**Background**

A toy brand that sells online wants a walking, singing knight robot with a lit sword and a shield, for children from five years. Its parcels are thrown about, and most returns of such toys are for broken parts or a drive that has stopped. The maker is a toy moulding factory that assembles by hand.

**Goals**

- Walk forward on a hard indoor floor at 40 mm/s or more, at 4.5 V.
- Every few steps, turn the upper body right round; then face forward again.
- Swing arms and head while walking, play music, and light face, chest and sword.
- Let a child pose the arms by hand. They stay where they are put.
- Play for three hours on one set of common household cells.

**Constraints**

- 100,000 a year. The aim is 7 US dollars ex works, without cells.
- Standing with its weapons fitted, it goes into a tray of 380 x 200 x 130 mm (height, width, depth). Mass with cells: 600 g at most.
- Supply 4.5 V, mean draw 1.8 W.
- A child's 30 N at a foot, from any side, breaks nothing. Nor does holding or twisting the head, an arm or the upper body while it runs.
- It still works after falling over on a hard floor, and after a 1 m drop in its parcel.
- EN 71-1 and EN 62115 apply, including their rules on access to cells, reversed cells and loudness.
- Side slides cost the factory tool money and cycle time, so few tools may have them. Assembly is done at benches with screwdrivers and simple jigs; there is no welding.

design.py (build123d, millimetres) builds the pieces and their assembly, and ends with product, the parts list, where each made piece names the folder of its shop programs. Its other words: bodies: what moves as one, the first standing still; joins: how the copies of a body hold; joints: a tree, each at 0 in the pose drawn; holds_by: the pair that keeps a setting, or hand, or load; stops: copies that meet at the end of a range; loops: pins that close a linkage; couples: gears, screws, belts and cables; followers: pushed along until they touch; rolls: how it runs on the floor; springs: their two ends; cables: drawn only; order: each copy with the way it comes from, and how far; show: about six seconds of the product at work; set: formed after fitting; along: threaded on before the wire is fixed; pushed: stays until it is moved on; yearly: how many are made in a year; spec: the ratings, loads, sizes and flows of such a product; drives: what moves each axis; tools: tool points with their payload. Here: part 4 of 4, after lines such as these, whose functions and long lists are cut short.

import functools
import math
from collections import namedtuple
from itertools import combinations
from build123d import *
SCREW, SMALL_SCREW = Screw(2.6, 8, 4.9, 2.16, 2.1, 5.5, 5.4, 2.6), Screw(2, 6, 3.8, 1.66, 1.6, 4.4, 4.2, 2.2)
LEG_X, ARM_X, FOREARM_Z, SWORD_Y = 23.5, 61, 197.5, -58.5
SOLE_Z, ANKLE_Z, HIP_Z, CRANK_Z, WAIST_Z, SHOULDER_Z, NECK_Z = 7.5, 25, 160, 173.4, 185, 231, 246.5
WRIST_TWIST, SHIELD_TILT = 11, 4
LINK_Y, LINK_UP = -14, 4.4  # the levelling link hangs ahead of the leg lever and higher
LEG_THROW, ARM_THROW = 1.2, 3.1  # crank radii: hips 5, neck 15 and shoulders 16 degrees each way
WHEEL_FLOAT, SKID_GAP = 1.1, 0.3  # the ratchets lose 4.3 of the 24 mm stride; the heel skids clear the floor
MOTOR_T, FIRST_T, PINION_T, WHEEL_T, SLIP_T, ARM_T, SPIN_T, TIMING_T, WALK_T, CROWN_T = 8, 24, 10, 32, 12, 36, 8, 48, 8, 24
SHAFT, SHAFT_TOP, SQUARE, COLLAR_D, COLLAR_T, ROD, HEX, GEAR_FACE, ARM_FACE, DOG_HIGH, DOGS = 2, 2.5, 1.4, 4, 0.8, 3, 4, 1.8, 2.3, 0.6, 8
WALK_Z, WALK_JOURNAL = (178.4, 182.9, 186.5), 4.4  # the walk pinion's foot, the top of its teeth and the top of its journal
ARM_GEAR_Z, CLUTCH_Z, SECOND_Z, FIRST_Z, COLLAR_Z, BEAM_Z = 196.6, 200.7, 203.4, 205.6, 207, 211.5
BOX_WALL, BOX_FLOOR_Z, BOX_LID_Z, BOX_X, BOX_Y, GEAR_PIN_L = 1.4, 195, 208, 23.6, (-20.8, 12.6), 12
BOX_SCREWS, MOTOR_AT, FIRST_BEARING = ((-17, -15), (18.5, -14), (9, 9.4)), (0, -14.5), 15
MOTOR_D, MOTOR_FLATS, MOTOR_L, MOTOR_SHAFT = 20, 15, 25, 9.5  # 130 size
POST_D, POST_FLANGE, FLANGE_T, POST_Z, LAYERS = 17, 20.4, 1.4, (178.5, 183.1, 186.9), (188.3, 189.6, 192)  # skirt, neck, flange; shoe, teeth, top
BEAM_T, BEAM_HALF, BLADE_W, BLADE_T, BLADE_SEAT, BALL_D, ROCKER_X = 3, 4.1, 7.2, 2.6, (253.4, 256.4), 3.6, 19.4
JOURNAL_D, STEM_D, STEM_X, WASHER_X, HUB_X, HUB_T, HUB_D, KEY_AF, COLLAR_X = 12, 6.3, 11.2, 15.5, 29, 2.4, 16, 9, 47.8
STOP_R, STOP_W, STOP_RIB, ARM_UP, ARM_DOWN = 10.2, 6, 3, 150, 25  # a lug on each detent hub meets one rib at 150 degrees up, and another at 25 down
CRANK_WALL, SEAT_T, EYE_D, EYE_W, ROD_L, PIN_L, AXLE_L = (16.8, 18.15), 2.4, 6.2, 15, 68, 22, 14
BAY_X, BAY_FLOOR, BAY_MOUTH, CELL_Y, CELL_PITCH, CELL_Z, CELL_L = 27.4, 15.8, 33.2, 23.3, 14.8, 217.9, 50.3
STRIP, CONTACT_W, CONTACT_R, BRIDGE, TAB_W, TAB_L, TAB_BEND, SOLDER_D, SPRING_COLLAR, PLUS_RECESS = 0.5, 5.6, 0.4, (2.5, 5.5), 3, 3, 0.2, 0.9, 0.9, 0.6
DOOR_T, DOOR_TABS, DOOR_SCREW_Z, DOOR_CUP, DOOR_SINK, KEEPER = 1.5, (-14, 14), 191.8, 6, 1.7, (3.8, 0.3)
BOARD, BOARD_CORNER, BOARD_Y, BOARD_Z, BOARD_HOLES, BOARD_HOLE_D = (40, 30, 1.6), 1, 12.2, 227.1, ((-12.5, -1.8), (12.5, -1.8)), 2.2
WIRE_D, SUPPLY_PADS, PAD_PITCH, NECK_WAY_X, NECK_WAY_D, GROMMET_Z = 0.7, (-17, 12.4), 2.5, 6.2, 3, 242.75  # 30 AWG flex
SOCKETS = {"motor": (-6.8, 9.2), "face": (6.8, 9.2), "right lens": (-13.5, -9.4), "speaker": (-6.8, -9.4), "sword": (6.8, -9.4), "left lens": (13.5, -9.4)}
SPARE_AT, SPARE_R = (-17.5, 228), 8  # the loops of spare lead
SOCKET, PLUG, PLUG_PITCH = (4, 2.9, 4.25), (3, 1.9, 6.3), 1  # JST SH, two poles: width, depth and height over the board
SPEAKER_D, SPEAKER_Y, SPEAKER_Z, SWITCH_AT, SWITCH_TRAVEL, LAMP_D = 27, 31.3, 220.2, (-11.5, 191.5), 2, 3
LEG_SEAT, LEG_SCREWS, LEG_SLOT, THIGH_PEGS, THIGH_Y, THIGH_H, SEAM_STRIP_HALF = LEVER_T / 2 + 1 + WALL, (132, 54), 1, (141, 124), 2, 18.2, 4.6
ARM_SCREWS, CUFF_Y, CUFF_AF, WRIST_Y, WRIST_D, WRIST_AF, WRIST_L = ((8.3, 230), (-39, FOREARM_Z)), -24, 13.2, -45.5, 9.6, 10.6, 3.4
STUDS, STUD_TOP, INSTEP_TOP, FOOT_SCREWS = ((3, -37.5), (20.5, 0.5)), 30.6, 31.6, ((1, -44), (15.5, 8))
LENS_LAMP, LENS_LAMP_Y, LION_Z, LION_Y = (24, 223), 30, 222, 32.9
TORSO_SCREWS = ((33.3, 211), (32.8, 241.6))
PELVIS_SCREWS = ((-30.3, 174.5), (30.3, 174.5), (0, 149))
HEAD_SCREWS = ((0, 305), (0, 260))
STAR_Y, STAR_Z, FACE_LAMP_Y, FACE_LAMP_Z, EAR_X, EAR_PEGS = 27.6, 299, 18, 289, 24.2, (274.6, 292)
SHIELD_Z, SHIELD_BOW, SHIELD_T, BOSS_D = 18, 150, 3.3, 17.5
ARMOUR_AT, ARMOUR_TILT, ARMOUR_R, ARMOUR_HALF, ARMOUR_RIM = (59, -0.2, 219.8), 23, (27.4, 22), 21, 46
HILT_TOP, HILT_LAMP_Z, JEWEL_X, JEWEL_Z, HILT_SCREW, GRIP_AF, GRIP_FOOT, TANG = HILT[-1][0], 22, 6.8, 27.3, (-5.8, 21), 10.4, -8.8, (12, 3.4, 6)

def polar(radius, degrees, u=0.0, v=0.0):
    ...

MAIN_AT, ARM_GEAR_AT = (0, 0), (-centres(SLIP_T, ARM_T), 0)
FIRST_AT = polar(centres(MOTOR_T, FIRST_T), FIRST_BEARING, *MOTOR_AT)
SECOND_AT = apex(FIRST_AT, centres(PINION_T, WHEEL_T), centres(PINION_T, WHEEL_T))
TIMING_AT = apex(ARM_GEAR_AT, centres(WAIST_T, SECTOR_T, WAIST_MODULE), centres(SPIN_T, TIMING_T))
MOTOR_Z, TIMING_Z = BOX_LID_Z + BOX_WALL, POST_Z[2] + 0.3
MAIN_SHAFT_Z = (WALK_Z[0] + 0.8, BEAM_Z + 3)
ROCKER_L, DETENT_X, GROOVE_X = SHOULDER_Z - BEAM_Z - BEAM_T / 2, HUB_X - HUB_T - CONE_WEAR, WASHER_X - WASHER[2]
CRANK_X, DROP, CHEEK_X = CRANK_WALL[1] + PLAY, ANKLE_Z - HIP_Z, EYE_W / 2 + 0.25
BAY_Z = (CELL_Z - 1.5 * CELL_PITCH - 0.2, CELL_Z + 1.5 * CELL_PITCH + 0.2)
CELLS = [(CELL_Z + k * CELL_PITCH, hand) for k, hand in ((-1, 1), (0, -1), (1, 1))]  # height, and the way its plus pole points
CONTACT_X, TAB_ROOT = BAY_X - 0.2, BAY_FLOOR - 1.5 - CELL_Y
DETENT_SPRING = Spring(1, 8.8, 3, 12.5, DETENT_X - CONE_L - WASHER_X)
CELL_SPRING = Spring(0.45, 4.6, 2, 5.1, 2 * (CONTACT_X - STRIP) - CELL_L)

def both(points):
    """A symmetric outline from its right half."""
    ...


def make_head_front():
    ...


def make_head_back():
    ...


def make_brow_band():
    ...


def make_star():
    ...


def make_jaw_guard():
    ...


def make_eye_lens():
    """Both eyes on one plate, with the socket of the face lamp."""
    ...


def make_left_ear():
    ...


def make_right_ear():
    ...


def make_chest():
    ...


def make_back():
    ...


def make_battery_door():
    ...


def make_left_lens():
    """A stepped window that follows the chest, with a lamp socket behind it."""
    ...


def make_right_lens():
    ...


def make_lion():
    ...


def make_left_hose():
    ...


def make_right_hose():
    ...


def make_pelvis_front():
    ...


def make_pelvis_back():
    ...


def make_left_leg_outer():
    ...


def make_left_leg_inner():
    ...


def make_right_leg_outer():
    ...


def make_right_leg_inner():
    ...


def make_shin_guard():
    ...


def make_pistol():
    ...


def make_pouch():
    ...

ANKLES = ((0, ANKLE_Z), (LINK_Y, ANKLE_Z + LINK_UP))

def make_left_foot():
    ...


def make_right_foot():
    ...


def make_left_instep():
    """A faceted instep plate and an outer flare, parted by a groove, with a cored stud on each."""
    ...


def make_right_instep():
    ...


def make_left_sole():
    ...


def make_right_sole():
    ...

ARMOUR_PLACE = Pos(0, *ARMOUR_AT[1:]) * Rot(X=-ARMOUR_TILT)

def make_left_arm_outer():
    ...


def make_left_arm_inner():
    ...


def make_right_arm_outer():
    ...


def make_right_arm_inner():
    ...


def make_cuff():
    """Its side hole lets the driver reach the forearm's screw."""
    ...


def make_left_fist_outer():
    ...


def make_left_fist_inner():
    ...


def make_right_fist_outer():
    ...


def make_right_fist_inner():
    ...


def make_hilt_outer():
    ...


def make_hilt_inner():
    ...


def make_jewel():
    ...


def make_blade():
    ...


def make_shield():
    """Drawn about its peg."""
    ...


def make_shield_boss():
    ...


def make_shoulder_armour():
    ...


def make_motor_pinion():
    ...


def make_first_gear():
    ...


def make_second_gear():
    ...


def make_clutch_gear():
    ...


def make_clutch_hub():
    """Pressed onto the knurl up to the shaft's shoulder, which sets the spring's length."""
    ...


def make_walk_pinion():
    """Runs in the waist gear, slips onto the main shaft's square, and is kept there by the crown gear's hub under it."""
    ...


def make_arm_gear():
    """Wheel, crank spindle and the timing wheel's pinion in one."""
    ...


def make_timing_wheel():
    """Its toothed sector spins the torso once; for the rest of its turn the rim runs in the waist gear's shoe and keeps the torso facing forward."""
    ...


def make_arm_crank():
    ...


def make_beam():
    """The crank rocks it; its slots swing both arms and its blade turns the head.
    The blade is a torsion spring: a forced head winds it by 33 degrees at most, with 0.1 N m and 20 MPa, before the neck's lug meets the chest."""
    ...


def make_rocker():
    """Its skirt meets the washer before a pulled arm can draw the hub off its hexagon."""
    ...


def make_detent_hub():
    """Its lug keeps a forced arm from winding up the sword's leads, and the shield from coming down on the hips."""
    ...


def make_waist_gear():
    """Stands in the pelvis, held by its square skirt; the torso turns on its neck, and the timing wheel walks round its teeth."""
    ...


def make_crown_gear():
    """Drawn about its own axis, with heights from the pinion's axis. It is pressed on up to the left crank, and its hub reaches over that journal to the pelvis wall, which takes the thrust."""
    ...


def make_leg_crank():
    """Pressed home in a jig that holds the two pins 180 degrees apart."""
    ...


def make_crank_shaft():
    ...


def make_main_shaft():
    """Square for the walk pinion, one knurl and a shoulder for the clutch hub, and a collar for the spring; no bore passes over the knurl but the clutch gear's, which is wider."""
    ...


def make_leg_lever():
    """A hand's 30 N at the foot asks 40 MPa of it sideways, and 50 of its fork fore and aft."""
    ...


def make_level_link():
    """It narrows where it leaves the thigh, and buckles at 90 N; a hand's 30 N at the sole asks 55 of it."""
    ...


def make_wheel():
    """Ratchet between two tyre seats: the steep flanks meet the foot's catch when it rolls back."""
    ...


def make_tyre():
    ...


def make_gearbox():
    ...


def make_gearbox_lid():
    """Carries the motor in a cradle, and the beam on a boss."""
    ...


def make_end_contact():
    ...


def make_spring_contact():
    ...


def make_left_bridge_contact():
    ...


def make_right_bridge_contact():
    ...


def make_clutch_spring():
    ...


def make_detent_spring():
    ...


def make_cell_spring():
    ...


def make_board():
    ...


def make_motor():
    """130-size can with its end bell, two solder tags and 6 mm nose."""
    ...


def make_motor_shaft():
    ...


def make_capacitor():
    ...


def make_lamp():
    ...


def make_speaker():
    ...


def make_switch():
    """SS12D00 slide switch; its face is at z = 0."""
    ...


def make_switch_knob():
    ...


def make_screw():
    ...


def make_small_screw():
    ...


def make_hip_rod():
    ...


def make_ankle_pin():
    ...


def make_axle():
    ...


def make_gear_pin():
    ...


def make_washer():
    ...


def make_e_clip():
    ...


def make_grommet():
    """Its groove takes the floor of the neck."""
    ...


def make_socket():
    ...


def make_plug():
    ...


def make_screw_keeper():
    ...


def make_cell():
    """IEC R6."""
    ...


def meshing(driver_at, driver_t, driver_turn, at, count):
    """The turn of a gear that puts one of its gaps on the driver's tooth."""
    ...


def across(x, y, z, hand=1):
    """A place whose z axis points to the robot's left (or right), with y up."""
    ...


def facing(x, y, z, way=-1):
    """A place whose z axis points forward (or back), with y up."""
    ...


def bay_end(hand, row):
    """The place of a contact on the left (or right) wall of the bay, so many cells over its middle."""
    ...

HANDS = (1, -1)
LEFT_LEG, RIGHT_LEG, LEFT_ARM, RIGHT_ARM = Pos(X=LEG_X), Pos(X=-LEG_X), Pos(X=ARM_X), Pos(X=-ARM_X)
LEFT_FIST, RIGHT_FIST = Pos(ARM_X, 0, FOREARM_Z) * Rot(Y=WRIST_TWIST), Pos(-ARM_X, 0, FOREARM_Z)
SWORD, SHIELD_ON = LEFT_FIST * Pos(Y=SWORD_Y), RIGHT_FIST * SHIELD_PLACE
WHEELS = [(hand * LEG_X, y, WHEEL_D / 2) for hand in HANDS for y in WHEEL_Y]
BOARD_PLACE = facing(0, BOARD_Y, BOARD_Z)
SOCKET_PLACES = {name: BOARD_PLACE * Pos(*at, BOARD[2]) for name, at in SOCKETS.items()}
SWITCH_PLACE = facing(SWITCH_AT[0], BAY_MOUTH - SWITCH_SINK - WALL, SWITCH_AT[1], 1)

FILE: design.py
LAMPS = [facing(0, 1 - FACE_LAMP_Y, FACE_LAMP_Z), *[facing(x, 1 - LENS_LAMP_Y, z) for x, z in both([LENS_LAMP])], SWORD * Pos(Z=HILT_LAMP_Z)]
CLUTCH_TURN = meshing(ARM_GEAR_AT, ARM_T, 0, MAIN_AT, SLIP_T)
SECOND_TURN = meshing(MAIN_AT, WHEEL_T, CLUTCH_TURN, SECOND_AT, PINION_T)
FIRST_TURN = meshing(SECOND_AT, WHEEL_T, SECOND_TURN, FIRST_AT, PINION_T)
MOTOR_TURN = meshing(FIRST_AT, FIRST_T, FIRST_TURN, MOTOR_AT, MOTOR_T)
TIMING_TURN = meshing(ARM_GEAR_AT, SPIN_T, 0, TIMING_AT, TIMING_T) + 195

if __name__ == "__main__":
    screw, small_screw, lamp, cell, cell_spring = make_screw(), make_small_screw(), make_lamp(), make_cell(), make_cell_spring()
    shin_guard, lever, link, wheel, tyre, axle, ankle_pin = make_shin_guard(), make_leg_lever(), make_level_link(), make_wheel(), make_tyre(), make_axle(), make_ankle_pin()
    shoulder_armour, arm_cuff, rocker, hub, detent_spring, washer = make_shoulder_armour(), make_cuff(), make_rocker(), make_detent_hub(), make_detent_spring(), make_washer()
    leg_crank, hip_rod, gear_pin, jewel, e_clip, socket, plug = make_leg_crank(), make_hip_rod(), make_gear_pin(), make_jewel(), make_e_clip(), make_socket(), make_plug()
    assembly = Compound(children=[
        Pos() * make_pelvis_front(),  # Pelvis front-1
        Pos() * make_pelvis_back(),  # Pelvis back-1
        Pos(Z=WAIST_Z) * make_waist_gear(),  # Waist gear-1
        *[across(-ROD_L / 2, y, z) * hip_rod for y, z in ((0, HIP_Z), (LINK_Y, HIP_Z + LINK_UP))],  # Hip rod
        across(0, 0, CRANK_Z) * make_crank_shaft(),  # Crank shaft-1
        across(0, 0, CRANK_Z) * make_crown_gear(),  # Crown gear-1
        *[across(hand * CRANK_X, 0, CRANK_Z, hand) * Rot(Z=90 - 90 * hand) * leg_crank for hand in HANDS],  # Leg crank
        *[across(hand * LEG_X, 0, HIP_Z) * lever for hand in HANDS],  # Leg lever
        *[across(hand * LEG_X, LINK_Y, HIP_Z + LINK_UP) * link for hand in HANDS],  # Level link
        *[across(hand * LEG_X - PIN_L / 2, y, z) * ankle_pin for hand in HANDS for y, z in ANKLES],  # Ankle pin
        LEFT_LEG * make_left_leg_outer(),  # Left leg outer-1
        LEFT_LEG * make_left_leg_inner(),  # Left leg inner-1
        RIGHT_LEG * make_right_leg_outer(),  # Right leg outer-1
        RIGHT_LEG * make_right_leg_inner(),  # Right leg inner-1
        *[place * shin_guard for place in (LEFT_LEG, RIGHT_LEG)],  # Shin guard
        Pos(X=LEG_X + THIGH_H) * make_pouch(),  # Pouch-1
        Pos(X=-LEG_X - THIGH_H) * make_pistol(),  # Pistol-1
        LEFT_LEG * make_left_foot(),  # Left foot-1
        LEFT_LEG * make_left_instep(),  # Left instep-1
        LEFT_LEG * make_left_sole(),  # Left sole-1
        RIGHT_LEG * make_right_foot(),  # Right foot-1
        RIGHT_LEG * make_right_instep(),  # Right instep-1
        RIGHT_LEG * make_right_sole(),  # Right sole-1
        *[across(*at) * wheel for at in WHEELS],  # Wheel
        *[across(*at) * Pos(Z=-AXLE_L / 2) * axle for at in WHEELS],  # Axle
        *[across(*at, hand) * Pos(Z=1.6) * tyre for at in WHEELS for hand in HANDS],  # Tyre
        Pos() * make_chest(),  # Chest-1
        Pos() * make_back(),  # Back-1
        Pos() * make_lion(),  # Lion-1
        Pos() * make_left_lens(),  # Left lens-1
        Pos() * make_right_lens(),  # Right lens-1
        Pos() * make_left_hose(),  # Left hose-1
        Pos() * make_right_hose(),  # Right hose-1
        Pos() * make_battery_door(),  # Battery door-1
        facing(0, BAY_MOUTH - DOOR_T - DOOR_SINK - 0.1, DOOR_SCREW_Z) * make_screw_keeper(),  # Screw keeper-1
        *[across(-hand * (CONTACT_X - STRIP - CELL_SPRING.fitted), CELL_Y, z, hand) * cell for z, hand in CELLS],  # Cell
        *[across(-hand * (CONTACT_X - STRIP), CELL_Y, z, hand) * cell_spring for z, hand in CELLS],  # Cell spring
        bay_end(1, -1) * make_end_contact(),  # End contact-1
        bay_end(1, 0.5) * make_left_bridge_contact(),  # Left bridge contact-1
        bay_end(-1, -0.5) * make_right_bridge_contact(),  # Right bridge contact-1
        bay_end(-1, 1) * make_spring_contact(),  # Spring contact-1
        BOARD_PLACE * make_board(),  # Board-1
        *[place * socket for place in SOCKET_PLACES.values()],  # Socket
        *[place * plug for place in SOCKET_PLACES.values()],  # Plug
        SWITCH_PLACE * make_switch(),  # Switch-1
        SWITCH_PLACE * Pos(X=SWITCH_TRAVEL / 2) * make_switch_knob(),  # Switch knob-1
        facing(0, -SPEAKER_Y, SPEAKER_Z, 1) * make_speaker(),  # Speaker-1
        *[place * lamp for place in LAMPS],  # Lamp
        Pos() * make_gearbox(),  # Gearbox-1
        Pos() * make_gearbox_lid(),  # Gearbox lid-1
        Pos(*MOTOR_AT, MOTOR_Z) * Rot(X=180) * make_motor(),  # Motor-1
        Pos(*MOTOR_AT, MOTOR_Z - MOTOR_SHAFT) * make_motor_shaft(),  # Motor shaft-1
        Pos(*MOTOR_AT, MOTOR_Z + MOTOR_L + 1.7) * make_capacitor(),  # Capacitor-1
        Pos(*MOTOR_AT, FIRST_Z - 1.6) * Rot(Z=MOTOR_TURN) * make_motor_pinion(),  # Motor pinion-1
        *[Pos(*at, z) * gear_pin for at, z in ((FIRST_AT, MOTOR_Z - GEAR_PIN_L), (SECOND_AT, MOTOR_Z - GEAR_PIN_L), (TIMING_AT, TIMING_Z))],  # Gear pin
        Pos(*FIRST_AT, FIRST_Z) * Rot(Z=FIRST_TURN) * make_first_gear(),  # First gear-1
        Pos(*SECOND_AT, SECOND_Z) * Rot(Z=SECOND_TURN) * make_second_gear(),  # Second gear-1
        Pos(Z=MAIN_SHAFT_Z[0]) * Rot(Z=180 / WALK_T) * make_main_shaft(),  # Main shaft-1
        Pos(Z=CLUTCH_Z + GEAR_FACE) * make_clutch_spring(),  # Clutch spring-1
        Pos(Z=CLUTCH_Z) * Rot(Z=CLUTCH_TURN) * make_clutch_gear(),  # Clutch gear-1
        Pos(Z=CLUTCH_Z) * Rot(Z=CLUTCH_TURN) * make_clutch_hub(),  # Clutch hub-1
        Pos(Z=WALK_Z[0]) * Rot(Z=180 / WALK_T) * make_walk_pinion(),  # Walk pinion-1
        Pos(*ARM_GEAR_AT, ARM_GEAR_Z) * make_arm_gear(),  # Arm gear-1
        Pos(*TIMING_AT, TIMING_Z) * Rot(Z=TIMING_TURN) * make_timing_wheel(),  # Timing wheel-1
        Pos(*ARM_GEAR_AT, MOTOR_Z + 0.1) * make_arm_crank(),  # Arm crank-1
        Pos(Z=BEAM_Z) * make_beam(),  # Beam-1
        Pos() * make_head_front(),  # Head front-1
        Pos() * make_head_back(),  # Head back-1
        Pos(NECK_WAY_X, 0, GROMMET_Z) * make_grommet(),  # Grommet-1
        Pos() * make_brow_band(),  # Brow band-1
        Pos() * make_jaw_guard(),  # Jaw guard-1
        Pos() * make_star(),  # Star-1

        Pos() * make_eye_lens(),  # Eye lens-1
        Pos(X=EAR_X) * make_left_ear(),  # Left ear-1
        Pos(X=-EAR_X) * make_right_ear(),  # Right ear-1
        LEFT_ARM * make_left_arm_outer(),  # Left arm outer-1
        LEFT_ARM * make_left_arm_inner(),  # Left arm inner-1
        RIGHT_ARM * make_right_arm_outer(),  # Right arm outer-1
        RIGHT_ARM * make_right_arm_inner(),  # Right arm inner-1
        *[across(hand * DETENT_X, 0, SHOULDER_Z, hand) * Rot(Z=90 - 90 * hand) * hub for hand in HANDS],  # Detent hub
        *[across(hand * ROCKER_X, 0, SHOULDER_Z, hand) * rocker for hand in HANDS],  # Rocker
        *[across(hand * WASHER_X, 0, SHOULDER_Z, hand) * detent_spring for hand in HANDS],  # Detent spring
        *[across(hand * WASHER_X, 0, SHOULDER_Z, -hand) * washer for hand in HANDS],  # Washer
        *[across(hand * GROOVE_X, 0, SHOULDER_Z, -hand) * Rot(Z=-90) * e_clip for hand in HANDS],  # E-clip
        *[Pos(X=hand * ARMOUR_AT[0]) * ARMOUR_PLACE * Rot(Z=90 - 90 * hand) * shoulder_armour for hand in HANDS],  # Shoulder armour
        *[Pos(hand * ARM_X, CUFF_Y, FOREARM_Z) * Rot(Y=90 - 90 * hand) * arm_cuff for hand in HANDS],  # Cuff
        LEFT_FIST * make_left_fist_outer(),  # Left fist outer-1
        LEFT_FIST * make_left_fist_inner(),  # Left fist inner-1
        RIGHT_FIST * make_right_fist_outer(),  # Right fist outer-1
        RIGHT_FIST * make_right_fist_inner(),  # Right fist inner-1
        SWORD * make_hilt_outer(),  # Hilt outer-1
        SWORD * make_hilt_inner(),  # Hilt inner-1
        *[SWORD * across(hand * JEWEL_X, 0, JEWEL_Z, hand) * jewel for hand in HANDS],  # Jewel
        SWORD * Pos(Z=HILT_TOP) * make_blade(),  # Blade-1
        SHIELD_ON * make_shield(),  # Shield-1
        SHIELD_ON * facing(0, -2.7, SHIELD_Z) * make_shield_boss(),  # Shield boss-1
        *[facing(x, SCREW.floor, z, 1) * screw for x, z in (*PELVIS_SCREWS, *both(list(TORSO_SCREWS)), *HEAD_SCREWS)],  # Screw
        *[across(hand * (LEG_X - LEG_SEAT), 0, z, -hand) * screw for hand in HANDS for z in LEG_SCREWS],  # Screw
        *[Pos(hand * (LEG_X + x), y, SOLE_Z - SCREW.floor) * Rot(X=180) * screw for hand in HANDS for x, y in FOOT_SCREWS],  # Screw
        *[Pos(*at, MOTOR_Z) * small_screw for at in BOX_SCREWS],  # Small screw
        *[BOARD_PLACE * Pos(*at, BOARD[2]) * small_screw for at in BOARD_HOLES],  # Small screw
        *[across(hand * (ARM_X + SMALL_SCREW.floor), y, z, hand) * small_screw for hand in HANDS for y, z in ARM_SCREWS],  # Small screw
        SWORD * across(-SMALL_SCREW.floor, *HILT_SCREW, -1) * small_screw,  # Small screw-10
        facing(0, BAY_MOUTH - DOOR_SINK, DOOR_SCREW_Z, 1) * small_screw,  # Small screw-11
    ])


# ---------------------------------------------------------------- product
X, Y, Z, RIGHT, FORE, DOWN = (1, 0, 0), (0, 1, 0), (0, 0, 1), (-1, 0, 0), (0, -1, 0), (0, 0, -1)
SIDES, LEADS = ((1, "left", 1), (2, "right", -1)), range(1, len(SOCKETS) + 1)  # copy number, name, hand; the plugs' numbers
RED, BLACK, SILVER, RUBY, WHITE = "#e03a2a plastic", "black plastic", "#c9ccd1 paint", "#b5121f plastic", "white plastic"
CONTACTS = "Right bridge contact, Left bridge contact, Spring contact, End contact"  # the first three carry the cells' springs
MADE = [
    ("ABS", RED, "Head front, Head back, Left ear, Right ear, Shoulder armour, Cuff, Shield, Shin guard, Pouch, Pistol, Left foot, Right foot"),
    ("ABS", SILVER, "Brow band, Jaw guard, Chest, Back, Battery door, Lion, Left hose, Right hose, Pelvis front, Pelvis back, Left leg outer, Left leg inner, Right leg outer, "
                    "Right leg inner, Left instep, Right instep, Left fist outer, Left fist inner, Right fist outer, Right fist inner, Hilt outer, Hilt inner"),
    ("ABS", BLACK, "Left arm outer, Left arm inner, Right arm outer, Right arm inner, Left sole, Right sole, Gearbox, Gearbox lid, Level link"),
    ("acetal (POM)", BLACK, "Leg lever"),
    ("PC", RUBY, "Star, Eye lens, Left lens, Right lens, Blade, Jewel, Shield boss"),
    ("acetal (POM)", WHITE, "Motor pinion, Second gear, Clutch hub, Walk pinion, Timing wheel, Arm crank, Rocker, Wheel"),
    ("PA6", WHITE, "First gear, Clutch gear, Arm gear, Waist gear, Crown gear, Leg crank, Beam, Detent hub"),
    ("TPE", "black rubber", "Tyre"),
    ("cold-heading steel C10C", "steel", "Main shaft"),
    ("free-cutting steel 11SMnPb30", "steel", "Crank shaft"),
    ("steel DC01", "nickel", CONTACTS),
    ("spring steel", "nickel", "Cell spring"),
    ("stainless steel 304", "stainless steel", "Clutch spring, Detent spring"),
    ("FR4", "green plastic", "Board"),
]
MOTOR = "brushed DC motor, 20 x 15 x 25 can (130 size), 4.5 V 1.2 W, 7000 rpm, knurled shaft"
BOUGHT = {
    "Screw": {"bought": "TAPPING 2.6x8"},
    "Small screw": {"bought": "TAPPING 2x6"},
    "Hip rod": {"bought": f"ISO2338 {ROD}x{ROD_L}"},
    "Ankle pin": {"bought": f"ISO2338 {ROD}x{PIN_L}"},
    "Axle": {"bought": f"ISO2338 {SHAFT}x{AXLE_L}"},
    "Gear pin": {"bought": f"ISO2338 {SHAFT}x{GEAR_PIN_L}"},
    "Washer": {"bought": "ISO7089 M6"},
    "E-clip": {"bought": "DIN6799 5"},
    "Grommet": {"bought": "rubber strain relief grommet for a 3 mm hole, 1.5 bore", "material": "rubber", "finish": "black rubber", "grams": 0.05},
    "Socket": {"bought": "JST SH socket BM02B-SRSS-TB, 2 poles, 1 A", "material": "PA6", "finish": WHITE, "grams": 0.05},
    "Plug": {"bought": "JST SH plug SHR-02V-S-B, 2 poles, 1 A, crimped to its leads", "material": "PA6", "finish": WHITE, "grams": 0.03},
    "Screw keeper": {"bought": "retaining washer for a 2 mm screw", "material": "PA6", "finish": WHITE, "grams": 0.01},  # keeps the door's screw captive
    "Motor": {"bought": MOTOR, "finish": "zinc steel", "grams": 16},
    "Motor shaft": {"bought": MOTOR, "finish": "steel", "grams": 0.8},
    "Capacitor": {"bought": "ceramic disc capacitor 100 nF 50 V", "finish": "#c8782a paint", "grams": 0.1},
    "Lamp": {"bought": "LED 3", "finish": RUBY},
    "Cell": {"bought": "CELL AA", "grams": 23},
    "Speaker": {"bought": "speaker 27 mm 16 ohm 0.5 W", "finish": "zinc steel", "grams": 4},
    "Switch": {"bought": "slide switch SS12D00 0.5 A 50 V", "finish": "nickel", "grams": 0.3},
    "Switch knob": {"bought": "slide switch SS12D00 0.5 A 50 V", "finish": BLACK, "grams": 0.05},
}


def copies(names, *numbers):
    return [f"{name}-{k}" for name in names.split(", ") for k in numbers or (1,)]


def spot(place, *at):
    return tuple((place * Pos(*at)).position)


def hinge(name, on, moves, at, axis, swing=None):
    return {"name": name, "type": "hinge", "on": on, "moves": moves, "at": at, "axis": axis, **({"range": [-swing, swing]} if swing else {})}


def gears(follows, drive, ratio, *between):
    return {"follows": follows, "drive": drive, "ratio": ratio, "between": list(between)}


def put(what, way=None, travel=20, **more):
    return {"put": [what] if isinstance(what, str) else what, **({"from": way, "travel": travel} if way else {}), **more}


def group(name, *steps):
    return {"group": name, "steps": list(steps)}


def leg_steps(k, side, hand):
    name, out, inward, wheels = side.title(), (hand, 0, 0), (-hand, 0, 0), (2 * k - 1, 2 * k)
    return [
        *[group(f"wheel {n}", put(f"Wheel-{n}"), put(f"Axle-{n}", X), put(f"Tyre-{2 * n - 1}", X), put(f"Tyre-{2 * n}", RIGHT)) for n in wheels],
        group(f"{side} lever", put(f"Leg lever-{k}"), put(f"Ankle pin-{2 * k - 1}", X)),
        group(f"{side} link", put(f"Level link-{k}"), put(f"Ankle pin-{2 * k}", X)),
        group(f"{side} leg", put(f"{name} sole-1"), *[put(f"@wheel {n}", Z) for n in wheels], put(f"@{side} lever", Z, 35), put(f"@{side} link", Z, 35),
              put(f"{name} foot-1", Z, 180),
              put(copies("Screw", 12 + 2 * k, 13 + 2 * k), DOWN), put(f"{name} instep-1", Z, 30), put(f"{name} leg outer-1", out, 30),
              put(f"{name} leg inner-1", inward, 30),
              put(copies("Screw", 8 + 2 * k, 9 + 2 * k), inward, 30), put(f"Shin guard-{k}", FORE, 40), put(("Pouch-1", "Pistol-1")[k - 1], out)),
    ]


def arm_steps(k, side, hand):
    name, out, inward = side.title(), (hand, 0, 0), (-hand, 0, 0)
    back, palm_side = (FIST_OUT, FIST_IN) if hand > 0 else (out, inward)
    return group(f"{side} arm", put(f"{name} arm inner-1"), put(f"{name} arm outer-1", out), put(f"Cuff-{k}", FORE, 35),
                 put(copies("Small screw", 4 + 2 * k, 5 + 2 * k), out),
                 put(f"{name} fist inner-1", palm_side), *[put("@sword", back)] * (hand > 0), put(f"{name} fist outer-1", back),
                 *[put(f"{piece}-{k}", inward, 25) for piece in ("Detent hub", "Rocker", "Detent spring", "Washer")], put(f"E-clip-{k}", Z))


def flex(colour, *points):
    """A lead through (body, point) stations."""
    spots = [Vector(p) for _, p in points]
    ways = [(b - a).normalized() for a, b in zip(spots[:1] + spots, spots[1:] + spots[-1:])]
    return {"d": WIRE_D, "finish": f"{colour} plastic", "through": [[body, tuple(p), tuple(way)] for (body, _), p, way in zip(points, spots, ways)]}


def from_pad(pole):
    """The start of a supply lead at its solder pad; pole 1 is plus."""
    x, y = SUPPLY_PADS
    return [("torso", spot(BOARD_PLACE, x + pole * PAD_PITCH / 2, y, BOARD[2] + h)) for h in (0, 2.3)]


def pair(name, way, body, place, ends):
    """Two leads side by side, from their plug to a part's two terminals."""
    plug = lambda pole: [("torso", spot(SOCKET_PLACES[name], pole * PLUG_PITCH / 2, 0, PLUG[2] + h)) for h in (0, 1.7)]
    beside = lambda pole: [(b, tuple(Vector(p) + Vector(apart) * pole * 0.6 * WIRE_D)) for b, p, apart in way]
    return [flex(colour, *plug(pole), *beside(pole), *[(body, spot(place, pole * x, y, z)) for x, y, z in ends]) for pole, colour in ((1, "red"), (-1, "black"))]


def in_torso(hand, *points):
    return [("torso", (hand * x, y, z), X) for x, y, z in points]


def spare(start, end, first, last):
    """A loop of spare lead beside the motor, from one x to another and from one angle to another."""
    steps = abs(last - first) // 45
    return [(start + (end - start) * k / steps, *polar(SPARE_R, first + (last - first) * k / steps, *SPARE_AT)) for k in range(steps + 1)]


FIST_OUT, FIST_IN = (spot(Rot(Y=WRIST_TWIST), hand, 0, 0) for hand in HANDS)
HIP_SWING = math.ceil(10 * math.degrees(math.asin(LEG_THROW / (CRANK_Z - HIP_Z)))) / 10
NECK_SWING = math.degrees(math.asin(ARM_THROW / -ARM_GEAR_AT[0]))
ARM_RATIO, LAMP_LEGS = ROCKER_X / ROCKER_L, [(1.25, 0, -6.5), (1.25, 0, -4)]
PLUS_TAB, MINUS_TAB = (spot(bay_end(hand, -hand), 0, TAB_ROOT - TAB_BEND - STRIP, TAB_L - 0.2) for hand in HANDS)
UPPER_LOOP = [(9.5, 0, 237.8), (14.5, -8.5, 238.5), *spare(17.5, 15.8, 90, 360), (13, -7.6, 233)]
LOWER_LOOP = [(8.3, -0.5, 218), (12.5, -8.5, 219), *spare(14, 12.4, 270, 0)]
TO_LENS = [(14.3, -1, 218), (16.8, -8.5, 218.7), *spare(19.5, 21.8, 270, -90)]
TO_SWORD = [*in_torso(1, *LOWER_LOOP, (11.3, -7.8, 224), (8.3, -3.5, 224.5)), ("torso", (7, -0.6, 228), Y), ("torso", (8.8, 0, 230.7), Y),
            *[("left arm", (x, 0, SHOULDER_Z), Y) for x in (STEM_X, HUB_X, COLLAR_X + 6)], ("left arm", (ARM_X, -1, 222), X),
            ("left arm", (ARM_X, -12, 204), X),
            ("left arm", (ARM_X, ARM_SCREWS[1][0], FOREARM_Z + 4.8), X),
            *[("left arm", (ARM_X, WRIST_Y + y, FOREARM_Z + z), X) for y, z in ((2.6, 2.3), (-5, 0.5))],
            *[("left arm", spot(SWORD, 0, y, z), X) for y, z in ((3.2, 0.5), (0, 4), (0, 12))]]
TO_FACE = [*in_torso(1, *UPPER_LOOP, (9, -5.3, 232.5), (6.5, -1.8, 235)),
           *[("head", (NECK_WAY_X, 0, z), X) for z in (GROMMET_Z - 2, NECK_Z + 3, 266)], ("head", (3, -5, 284), X)]

product = {
    "name": "Walking knight robot",
    "yearly": 100000,
    "pieces": {**{name: {"folder": name.lower().replace(" ", "_"), "material": material, "finish": finish, **({"set": True} if names == CONTACTS else {})}
                  for material, finish, names in MADE for name in names.split(", ")}, **BOUGHT},
    "bodies": {
        "pelvis": [*copies("Pelvis front, Pelvis back, Waist gear"), *copies("Hip rod", 1, 2), *copies("Screw", 1, 2, 3)],
        "torso": [*copies("Chest, Back, Lion, Left lens, Right lens, Left hose, Right hose, Battery door, Screw keeper, Board, Switch, Speaker, Gearbox, Gearbox lid, Motor, Capacitor"),
                  *copies("Cell, Cell spring, Gear pin", 1, 2, 3), *copies(CONTACTS), *copies("Socket, Plug", *LEADS), *copies("Lamp", 2, 3),
                  *copies("Screw", 4, 5, 6, 7), *copies("Small screw", 1, 2, 3, 4, 5, 11)],
        "knob": ["Switch knob-1"],
        "rotor": copies("Motor shaft, Motor pinion"),
        "first gear": ["First gear-1"],
        "second gear": ["Second gear-1"],
        "main shaft": copies("Main shaft, Clutch spring, Clutch gear, Clutch hub"),
        "walk pinion": ["Walk pinion-1"],
        "timing wheel": ["Timing wheel-1"],
        "arm gear": copies("Arm gear, Arm crank"),
        "crank": [*copies("Crank shaft, Crown gear"), *copies("Leg crank", 1, 2)],
        "head": [*copies("Head front, Head back, Brow band, Jaw guard, Star, Eye lens, Left ear, Right ear, Lamp, Grommet, Beam"), *copies("Screw", 8, 9)],
        # Each arm is set by hand on its rocker, between stops at 150 degrees up and 25 down; 24 N of spring on the cone hold it with 65 N mm
        # The lower stop keeps the shield off hips, pouch and pistol while the torso spins
        **{f"{side} rocker": [f"Rocker-{k}"] for k, side, _ in SIDES},
        "left arm": [*copies("Left arm outer, Left arm inner, Left fist outer, Left fist inner, Hilt outer, Hilt inner, Blade, Shoulder armour, Cuff, Detent hub, Detent spring, Washer, E-clip"),
                     *copies("Jewel", 1, 2), "Lamp-4", *copies("Small screw", 6, 7, 10)],
        "right arm": [*copies("Right arm outer, Right arm inner, Right fist outer, Right fist inner, Shield, Shield boss"),
                      *copies("Shoulder armour, Cuff, Detent hub, Detent spring, Washer, E-clip", 2), *copies("Small screw", 8, 9)],
        "left leg": [*copies("Left leg outer, Left leg inner, Leg lever, Shin guard, Pouch, Ankle pin"), *copies("Screw", 10, 11)],
        "right leg": [*copies("Right leg outer, Right leg inner, Pistol"), *copies("Leg lever, Shin guard", 2), "Ankle pin-3", *copies("Screw", 12, 13)],
        **{f"{side} link": [f"Level link-{k}", f"Ankle pin-{2 * k}"] for k, side, _ in SIDES},
        **{f"{side} foot": [*(f"{side.title()} {piece}-1" for piece in ("foot", "instep", "sole")), *copies("Screw", 12 + 2 * k, 13 + 2 * k)] for k, side,
           _ in SIDES},
        **{f"wheel {n}": [*copies("Wheel, Axle", n), *copies("Tyre", 2 * n - 1, 2 * n)] for n in range(1, 5)},
    },
    # The hoses are shut in between chest and back; each fist is shut round the hexagon and flange of its wrist, and the left one round the sword's grip
    "joins": [
        *[[a, "Head front-1", "glue"] for a in copies("Brow band, Jaw guard, Eye lens, Left ear, Right ear")],
        *[[a, "Chest-1", "glue"] for a in copies("Lion, Left lens, Right lens, Speaker")],
        *[[a, b, "glue"] for a, b in (("Star-1", "Brow band-1"), ("Switch-1", "Back-1"), ("Lamp-1", "Eye lens-1"),
                                      ("Lamp-2", "Left lens-1"), ("Lamp-3", "Right lens-1"), ("Lamp-4", "Hilt outer-1"),
                                      ("Jewel-1", "Hilt outer-1"), ("Jewel-2", "Hilt inner-1"), ("Shield boss-1", "Shield-1"),
                                      ("Shield-1", "Right fist outer-1"), ("Pouch-1", "Left leg outer-1"), ("Pistol-1", "Right leg outer-1"))],
        *[[a, b, "glue"] for k, side, _ in SIDES for name in [side.title()] for a, b in (
            (f"{name} instep-1", f"{name} foot-1"), (f"Shin guard-{k}", f"{name} leg outer-1"), (f"Shoulder armour-{k}", f"{name} arm outer-1"),
            (f"{name} fist outer-1", f"{name} fist inner-1"))],
        *[[a, b, "press"] for a, b in (("Motor pinion-1", "Motor shaft-1"), ("Motor-1", "Gearbox lid-1"), ("Clutch hub-1", "Main shaft-1"), ("Arm crank-1", "Arm gear-1"))],
        *[[a, "Crank shaft-1", "press"] for a in ("Crown gear-1", *copies("Leg crank", 1, 2))],
        *[[a, "Gearbox-1", "press"] for a in copies("Gear pin", 1, 2, 3)],
        *[[a, b, "press"] for k, _, _ in SIDES for a, b in ((f"Ankle pin-{2 * k - 1}", f"Leg lever-{k}"), (f"Ankle pin-{2 * k}", f"Level link-{k}"))],
        *[[a, f"Wheel-{n}", "press"] for n in range(1, 5) for a in (f"Axle-{n}", *copies("Tyre", 2 * n - 1, 2 * n))],
        *[[f"{piece}-{k}", f"{side.title()} arm inner-1", how] for k, side, _ in SIDES for piece, how in (("Detent hub", "press"), ("E-clip", "snap"))],
        *[[a, "Back-1", "press"] for a in copies(CONTACTS)],
        *[[spring, plate, "crimp"] for spring, plate in zip(copies("Cell spring", 1, 2, 3), copies(CONTACTS))],
        *[join for n in LEADS for join in ([f"Socket-{n}", "Board-1", "solder"], [f"Plug-{n}", f"Socket-{n}", "press"])],
        ["Capacitor-1", "Motor-1", "solder"],
    ],
    # All bores are greased plastic; those in the ABS gearbox run at 228 rpm or less
    "joints": [
        hinge("crank", "pelvis", "crank", (0, 0, CRANK_Z), X),
        hinge("waist", "pelvis", "torso", (0, 0, WAIST_Z), Z),
        hinge("main shaft", "torso", "main shaft", (*MAIN_AT, CLUTCH_Z), Z),
        hinge("walk pinion", "pelvis", "walk pinion", (*MAIN_AT, WALK_Z[1]), Z),
        hinge("timing wheel", "torso", "timing wheel", (*TIMING_AT, LAYERS[2]), Z),
        hinge("second gear", "torso", "second gear", (*SECOND_AT, SECOND_Z), Z),
        hinge("first gear", "torso", "first gear", (*FIRST_AT, FIRST_Z), Z),
        hinge("motor", "torso", "rotor", (*MOTOR_AT, MOTOR_Z), Z),
        hinge("arm gear", "torso", "arm gear", (*ARM_GEAR_AT, ARM_GEAR_Z), Z),
        hinge("neck", "torso", "head", (0, 0, NECK_Z), Z, math.ceil(NECK_SWING)),
        *[joint for k, side, hand in SIDES for joint in (
            hinge(f"{side} shoulder", "torso", f"{side} rocker", (hand * COLLAR_X, 0, SHOULDER_Z), X, math.ceil(NECK_SWING * ARM_RATIO)),
            {"name": f"{side} arm setting", "type": "hinge", "on": f"{side} rocker", "moves": f"{side} arm", "at": (hand * DETENT_X, 0, SHOULDER_Z), "axis": X,
             "range": [-ARM_UP, ARM_DOWN], "holds_by": [f"Detent hub-{k}", f"Rocker-{k}"]},
            hinge(f"{side} hip", "pelvis", f"{side} leg", (hand * LEG_X, 0, HIP_Z), X, HIP_SWING),
            hinge(f"{side} link", "pelvis", f"{side} link", (hand * LEG_X, LINK_Y, HIP_Z + LINK_UP), X, HIP_SWING),
            hinge(f"{side} ankle", f"{side} leg", f"{side} foot", (hand * LEG_X, 0, ANKLE_Z), X, HIP_SWING))],
        # Each axle floats: pushed back, the foot carries its catch into the wheel's teeth and locks it; the joint itself turns both ways
        *[{"name": f"wheel {n}", "type": "turn-slide", "on": "left foot" if at[0] > 0 else "right foot", "moves": f"wheel {n}", "at": at, "axis": Y, "about": X,
           "range": {"slide": [-WHEEL_FLOAT, 0]}} for n, at in enumerate(WHEELS, 1)],
        {"name": "switch", "type": "slide", "on": "torso", "moves": "knob", "at": spot(SWITCH_PLACE, 0, 0, 0), "axis": X, "range": [0, SWITCH_TRAVEL],
         "holds_by": ["Switch knob-1", "Switch-1"]},
    ],
    "stops": [*[{"joint": f"wheel {n}.slide", "at": at, "between": [f"Axle-{n}", "Left sole-1" if n < 3 else "Right sole-1"]} for n in range(1, 5)
                for at in (-WHEEL_FLOAT, 0)],
              *[{"joint": f"{side} arm setting", "at": at, "between": [f"Detent hub-{k}", shell]} for k, side, _ in SIDES
                for at, shell in ((-ARM_UP, "Chest-1"), (ARM_DOWN, "Back-1"))],
              *[{"joint": "switch", "at": at, "between": ["Switch knob-1", "Switch-1"]} for at in (0, SWITCH_TRAVEL)]],
    "loops": [
        # The main shaft's square carries the walk pinion, which runs in the pelvis's waist gear
        {"between": ["main shaft", "walk pinion"], "at": (*polar(SQUARE / math.sqrt(2), 45 + 180 / WALK_T), WALK_Z[1]), "axis": Z},
        {"type": "slot", "between": ["head", "arm gear"], "at": (ARM_GEAR_AT[0] + ARM_THROW, 0, BEAM_Z + BEAM_T / 2), "axis": Z, "along": X},
        *[{"type": "slot", "between": [f"{side} leg", "crank"], "at": (hand * LEG_X, 0, CRANK_Z + hand * LEG_THROW), "axis": X, "along": Z} for _, side,
          hand in SIDES],
        *[{"between": [f"{side} link", f"{side} foot"], "at": (hand * LEG_X, *ANKLES[1]), "axis": X} for _, side, hand in SIDES],
    ],
    "couples": [
        gears("crank", "walk pinion", -WALK_T / CROWN_T, "Crown gear-1", "Walk pinion-1"),
        gears("second gear", "main shaft", -WHEEL_T / PINION_T, "Second gear-1", "Clutch gear-1"),
        gears("first gear", "second gear", -WHEEL_T / PINION_T, "First gear-1", "Second gear-1"),
        gears("motor", "first gear", -FIRST_T / MOTOR_T, "Motor pinion-1", "First gear-1"),
        gears("arm gear", "main shaft", -SLIP_T / ARM_T, "Arm gear-1", "Clutch hub-1"),
        gears("timing wheel", "arm gear", -SPIN_T / TIMING_T, "Timing wheel-1", "Arm gear-1"),
        # Each rocker's ball runs in a slot of the beam
        *[gears(f"{side} shoulder", "neck", hand * ARM_RATIO, f"Rocker-{k}", "Beam-1") for k, side, hand in SIDES],
    ],
    "followers": [{"joint": "waist", "between": ["Timing wheel-1", "Waist gear-1"], "pushed": True}],
    "springs": [
        {"copy": "Clutch spring-1", "from": ["main shaft", (0, 0, CLUTCH_Z + GEAR_FACE)], "to": ["main shaft", (0, 0, COLLAR_Z)]},
        *[{"copy": f"Detent spring-{k}", "from": [f"{side} arm", (hand * WASHER_X, 0, SHOULDER_Z)],
           "to": [f"{side} rocker", (hand * (WASHER_X + DETENT_SPRING.fitted), 0, SHOULDER_Z)]} for k, side, hand in SIDES],
        *[{"copy": f"Cell spring-{k}", **{end: ["torso", (-hand * (CONTACT_X - STRIP - length), CELL_Y, z)] for end,
                                          length in (("from", 0), ("to", CELL_SPRING.fitted))}} for k, (z, hand) in enumerate(CELLS, 1)],
    ],
    "rolls": {"along": FORE, "wheels": [[f"wheel {n}.turn", *copies("Tyre", 2 * n - 1, 2 * n)] for n in range(1, 5)]},
    # 1 mN m at 7000 rpm through 92:1, at 65% efficiency; the clutch slips at the peak
    "drives": [{"joint": "crank", "by": ["Motor-1", "Motor shaft-1"], "rated": 0.06, "peak": 0.075, "speed": 456}],
    "tools": [{"on": "Left fist outer-1", "at": spot(SWORD, 0, 0, 0), "payload_kg": 0},
              {"on": "Right fist outer-1", "at": spot(SHIELD_ON, 0, 0, 0), "payload_kg": 0}],
    # One rail: 4.5 V from three AA cells, 0.4 A in the mean and 0.6 A at the loudest. The slide switch in its plus lead stops everything.
    # It is on with its knob toward the robot's left, where it joins the middle pin to the left one.
    # On the board a 0.75 A resettable fuse and a transistor that blocks a reversed pack come first; shoulders in the bay keep a single reversed cell off its plate.
    # Motor: low-side transistor on the board, "motor" pair. Speaker: the sound chip's DAC through a biased NPN, "speaker" pair.
    # Four lamps: the chip's two flash outputs through a resistor each; "face" pair through the neck, "sword" pair through the left shoulder and wrist.
    # All of it rides in the upper body, so no lead crosses the waist. There are no sensors, brakes or encoders.
    # The supply leads stay within the back. Each other pair ends in a keyed plug, and has a loop of some 50 mm to spare, so that the back can lie beside the chest.
    "cables": [
        flex("red", *[("torso", p) for p in (PLUS_TAB, (23, 12, 200), (20, 13.3, 197.5), (15, 13.5, 195), (11, 16, 191), (0, 19.5, 190.5), spot(SWITCH_PLACE, -2.5, 0, -9.5),
                                             spot(SWITCH_PLACE, -2.5, 0, -7))]),
        flex("red", *from_pad(1), *[("torso", p) for p in ((-18, 7.8, 236), (-21.5, 10, 231), (-21.6, 12.5, 215), (-19.5, 13.4, 205), (-15.5, 13.4, 197), (-14, 15, 192),
                                                           spot(SWITCH_PLACE, 0, 0, -9.5), spot(SWITCH_PLACE, 0, 0, -7))]),
        flex("black", *from_pad(-1), *[("torso", p) for p in ((-21.5, 8.5, 238.5), (-23.8, 11, 235), MINUS_TAB)]),
        *pair("motor", in_torso(-1, *UPPER_LOOP, (8, -5.5, 236.5), (3, -5.5, 237)), "torso", Pos(*MOTOR_AT, MOTOR_Z + MOTOR_L), [(7.15, 4, 2.5), (7.15, 1, 1.2)]),
        *pair("speaker", [*in_torso(-1, *LOWER_LOOP[:2], *spare(14, 12.2, 270, -135)), ("torso", (-10.5, -24.5, 227), Z), ("torso", (-6.5, -24, 229.8), Z)],
              "torso", Pos(0, -SPEAKER_Y, SPEAKER_Z), [(3, 6.5, 10.3), (3, 3.3, 10.3)]),
        *pair("face", TO_FACE, "head", LAMPS[0], LAMP_LEGS),
        *[lead for k, side, hand in SIDES for lead in pair(f"{side} lens", in_torso(hand, *TO_LENS), "torso", LAMPS[k], LAMP_LEGS)],
        *pair("sword", TO_SWORD, "left arm", LAMPS[3], LAMP_LEGS[1:]),
    ],
    "order": [
        *[step for side in SIDES for step in leg_steps(*side)],
        group("clutch", put("Main shaft-1"), *[put(piece, DOWN, 35) for piece in copies("Clutch spring, Clutch gear, Clutch hub")]),
        group("motor", put(copies("Motor, Motor shaft")), put("Motor pinion-1", DOWN), put("Capacitor-1", Z)),
        group("sword", put("Hilt outer-1"), put("Lamp-4", FIST_IN), put("Blade-1", FIST_IN), put("Hilt inner-1", FIST_IN), put("Small screw-10", FIST_IN),
              put("Jewel-1", FIST_OUT), put("Jewel-2", FIST_IN)),
        *[arm_steps(*side) for side in SIDES],
        group("head", put("Head front-1"), put("Eye lens-1", Y, 30), put("Lamp-1", Y, 30), put("Grommet-1", Y), put("Head back-1", Y, 30),
              put(copies("Screw", 8, 9), Y, 30), put("Brow band-1", FORE, 35), put("Jaw guard-1", FORE, 35),
              put("Star-1", FORE), put("Left ear-1", X), put("Right ear-1", RIGHT)),
        *[group(f"contact {k}", put(plate), put(f"Cell spring-{k}", (hand, 0, 0))) for k, (plate, (_, hand)) in enumerate(zip(copies(CONTACTS), CELLS), 1)],
        group("board", put("Board-1"), put(copies("Socket", *LEADS), FORE)),
        group("back", put("Back-1"), put(copies("Switch, Switch knob"), FORE, 40), *[put(what, Y, 25) for what in ("@contact 1", "@contact 2", "@contact 3", "End contact-1")],
              put("@board", FORE), put(copies("Small screw", 4, 5), FORE), put(copies("Plug", *LEADS), FORE)),
        group("works", put("Gearbox-1"), put(copies("Gear pin", 1, 2), Z), put("Gear pin-3", DOWN), put("Arm gear-1", Z), put("@clutch", Z, 35), put("Second gear-1", Z),
              put("First gear-1", Z), put("Gearbox lid-1", Z), put(copies("Small screw", 1, 2, 3), Z), put("@motor", Z), put("Arm crank-1", Z), put("Beam-1", Z, 30),
              put("@head", Z), *[put(gear, DOWN) for gear in copies("Timing wheel, Waist gear, Walk pinion")]),
        # The chest lies on its face as the nest; each arm is stood on its rocker's ball and swung into its bearing
        group("upper body", put("Chest-1"), put(copies("Lion, Left lens, Right lens"), FORE), put(["Speaker-1", *copies("Lamp", 2, 3)], Y, 40),
              put(copies("Left hose, Right hose"), Y), put("@works", Y, 50),
              *[put(f"@{side} arm", turn={"at": (hand * ROCKER_X, 0, SHOULDER_Z - ROCKER_L), "axis": X, "angle": -20}, path=[(0, 0, 4), (0, 40, 0)]) for _, side, hand in SIDES],
              put("@back", Y, 40), put(copies("Screw", 4, 5, 6, 7), Y, 40)),
        group("crank", put("Crank shaft-1"), put("Leg crank-1", X), put("Crown gear-1", RIGHT, 40), put("Leg crank-2", RIGHT)),
        # The two rods make one unit of legs and crank
        group("legs", put("@left leg"), put(copies("Hip rod", 1, 2), RIGHT, 70), put("@crank", RIGHT), put("@right leg", RIGHT, 30)),
        # The crown gear goes into the waist gear's skirt along the waist axis, and meshes with the walk pinion there; both are then laid into the front of the pelvis
        group("figure", put("@upper body"), put("@legs", DOWN, 25)),
        put("Pelvis front-1"), put("@figure", Y, 60), put("Pelvis back-1", Y, 45), put(copies("Screw", 1, 2, 3), Y, 35),
        put(copies("Shoulder armour", 1, 2), spot(Rot(X=-ARMOUR_TILT), *Z), 35),
        *[put(piece, spot(Rot(X=-SHIELD_TILT), *FORE)) for piece in copies("Shield, Shield boss")], *[put(cell, Y) for cell in copies("Cell", 1, 2, 3)],
        put("Screw keeper-1", Y), put("Battery door-1", (0, 0.34, -0.94), 10, turn={"at": (0, BAY_MOUTH - DOOR_T, BAY_Z[1]), "axis": X, "angle": 20}),
        put("Small screw-11", Y),
    ],
    "show": [{"move": {"switch": SWITCH_TRAVEL}, "seconds": 0.3}, {"light": True, "seconds": 0.3},
             {"move": {"main shaft": -8 * 360 * CROWN_T / WALK_T, "roll": 320}, "seconds": 6.3, "steady": True}],
    "spec": {"grams": 470, "volts": 4.5, "watts": 1.8},
}
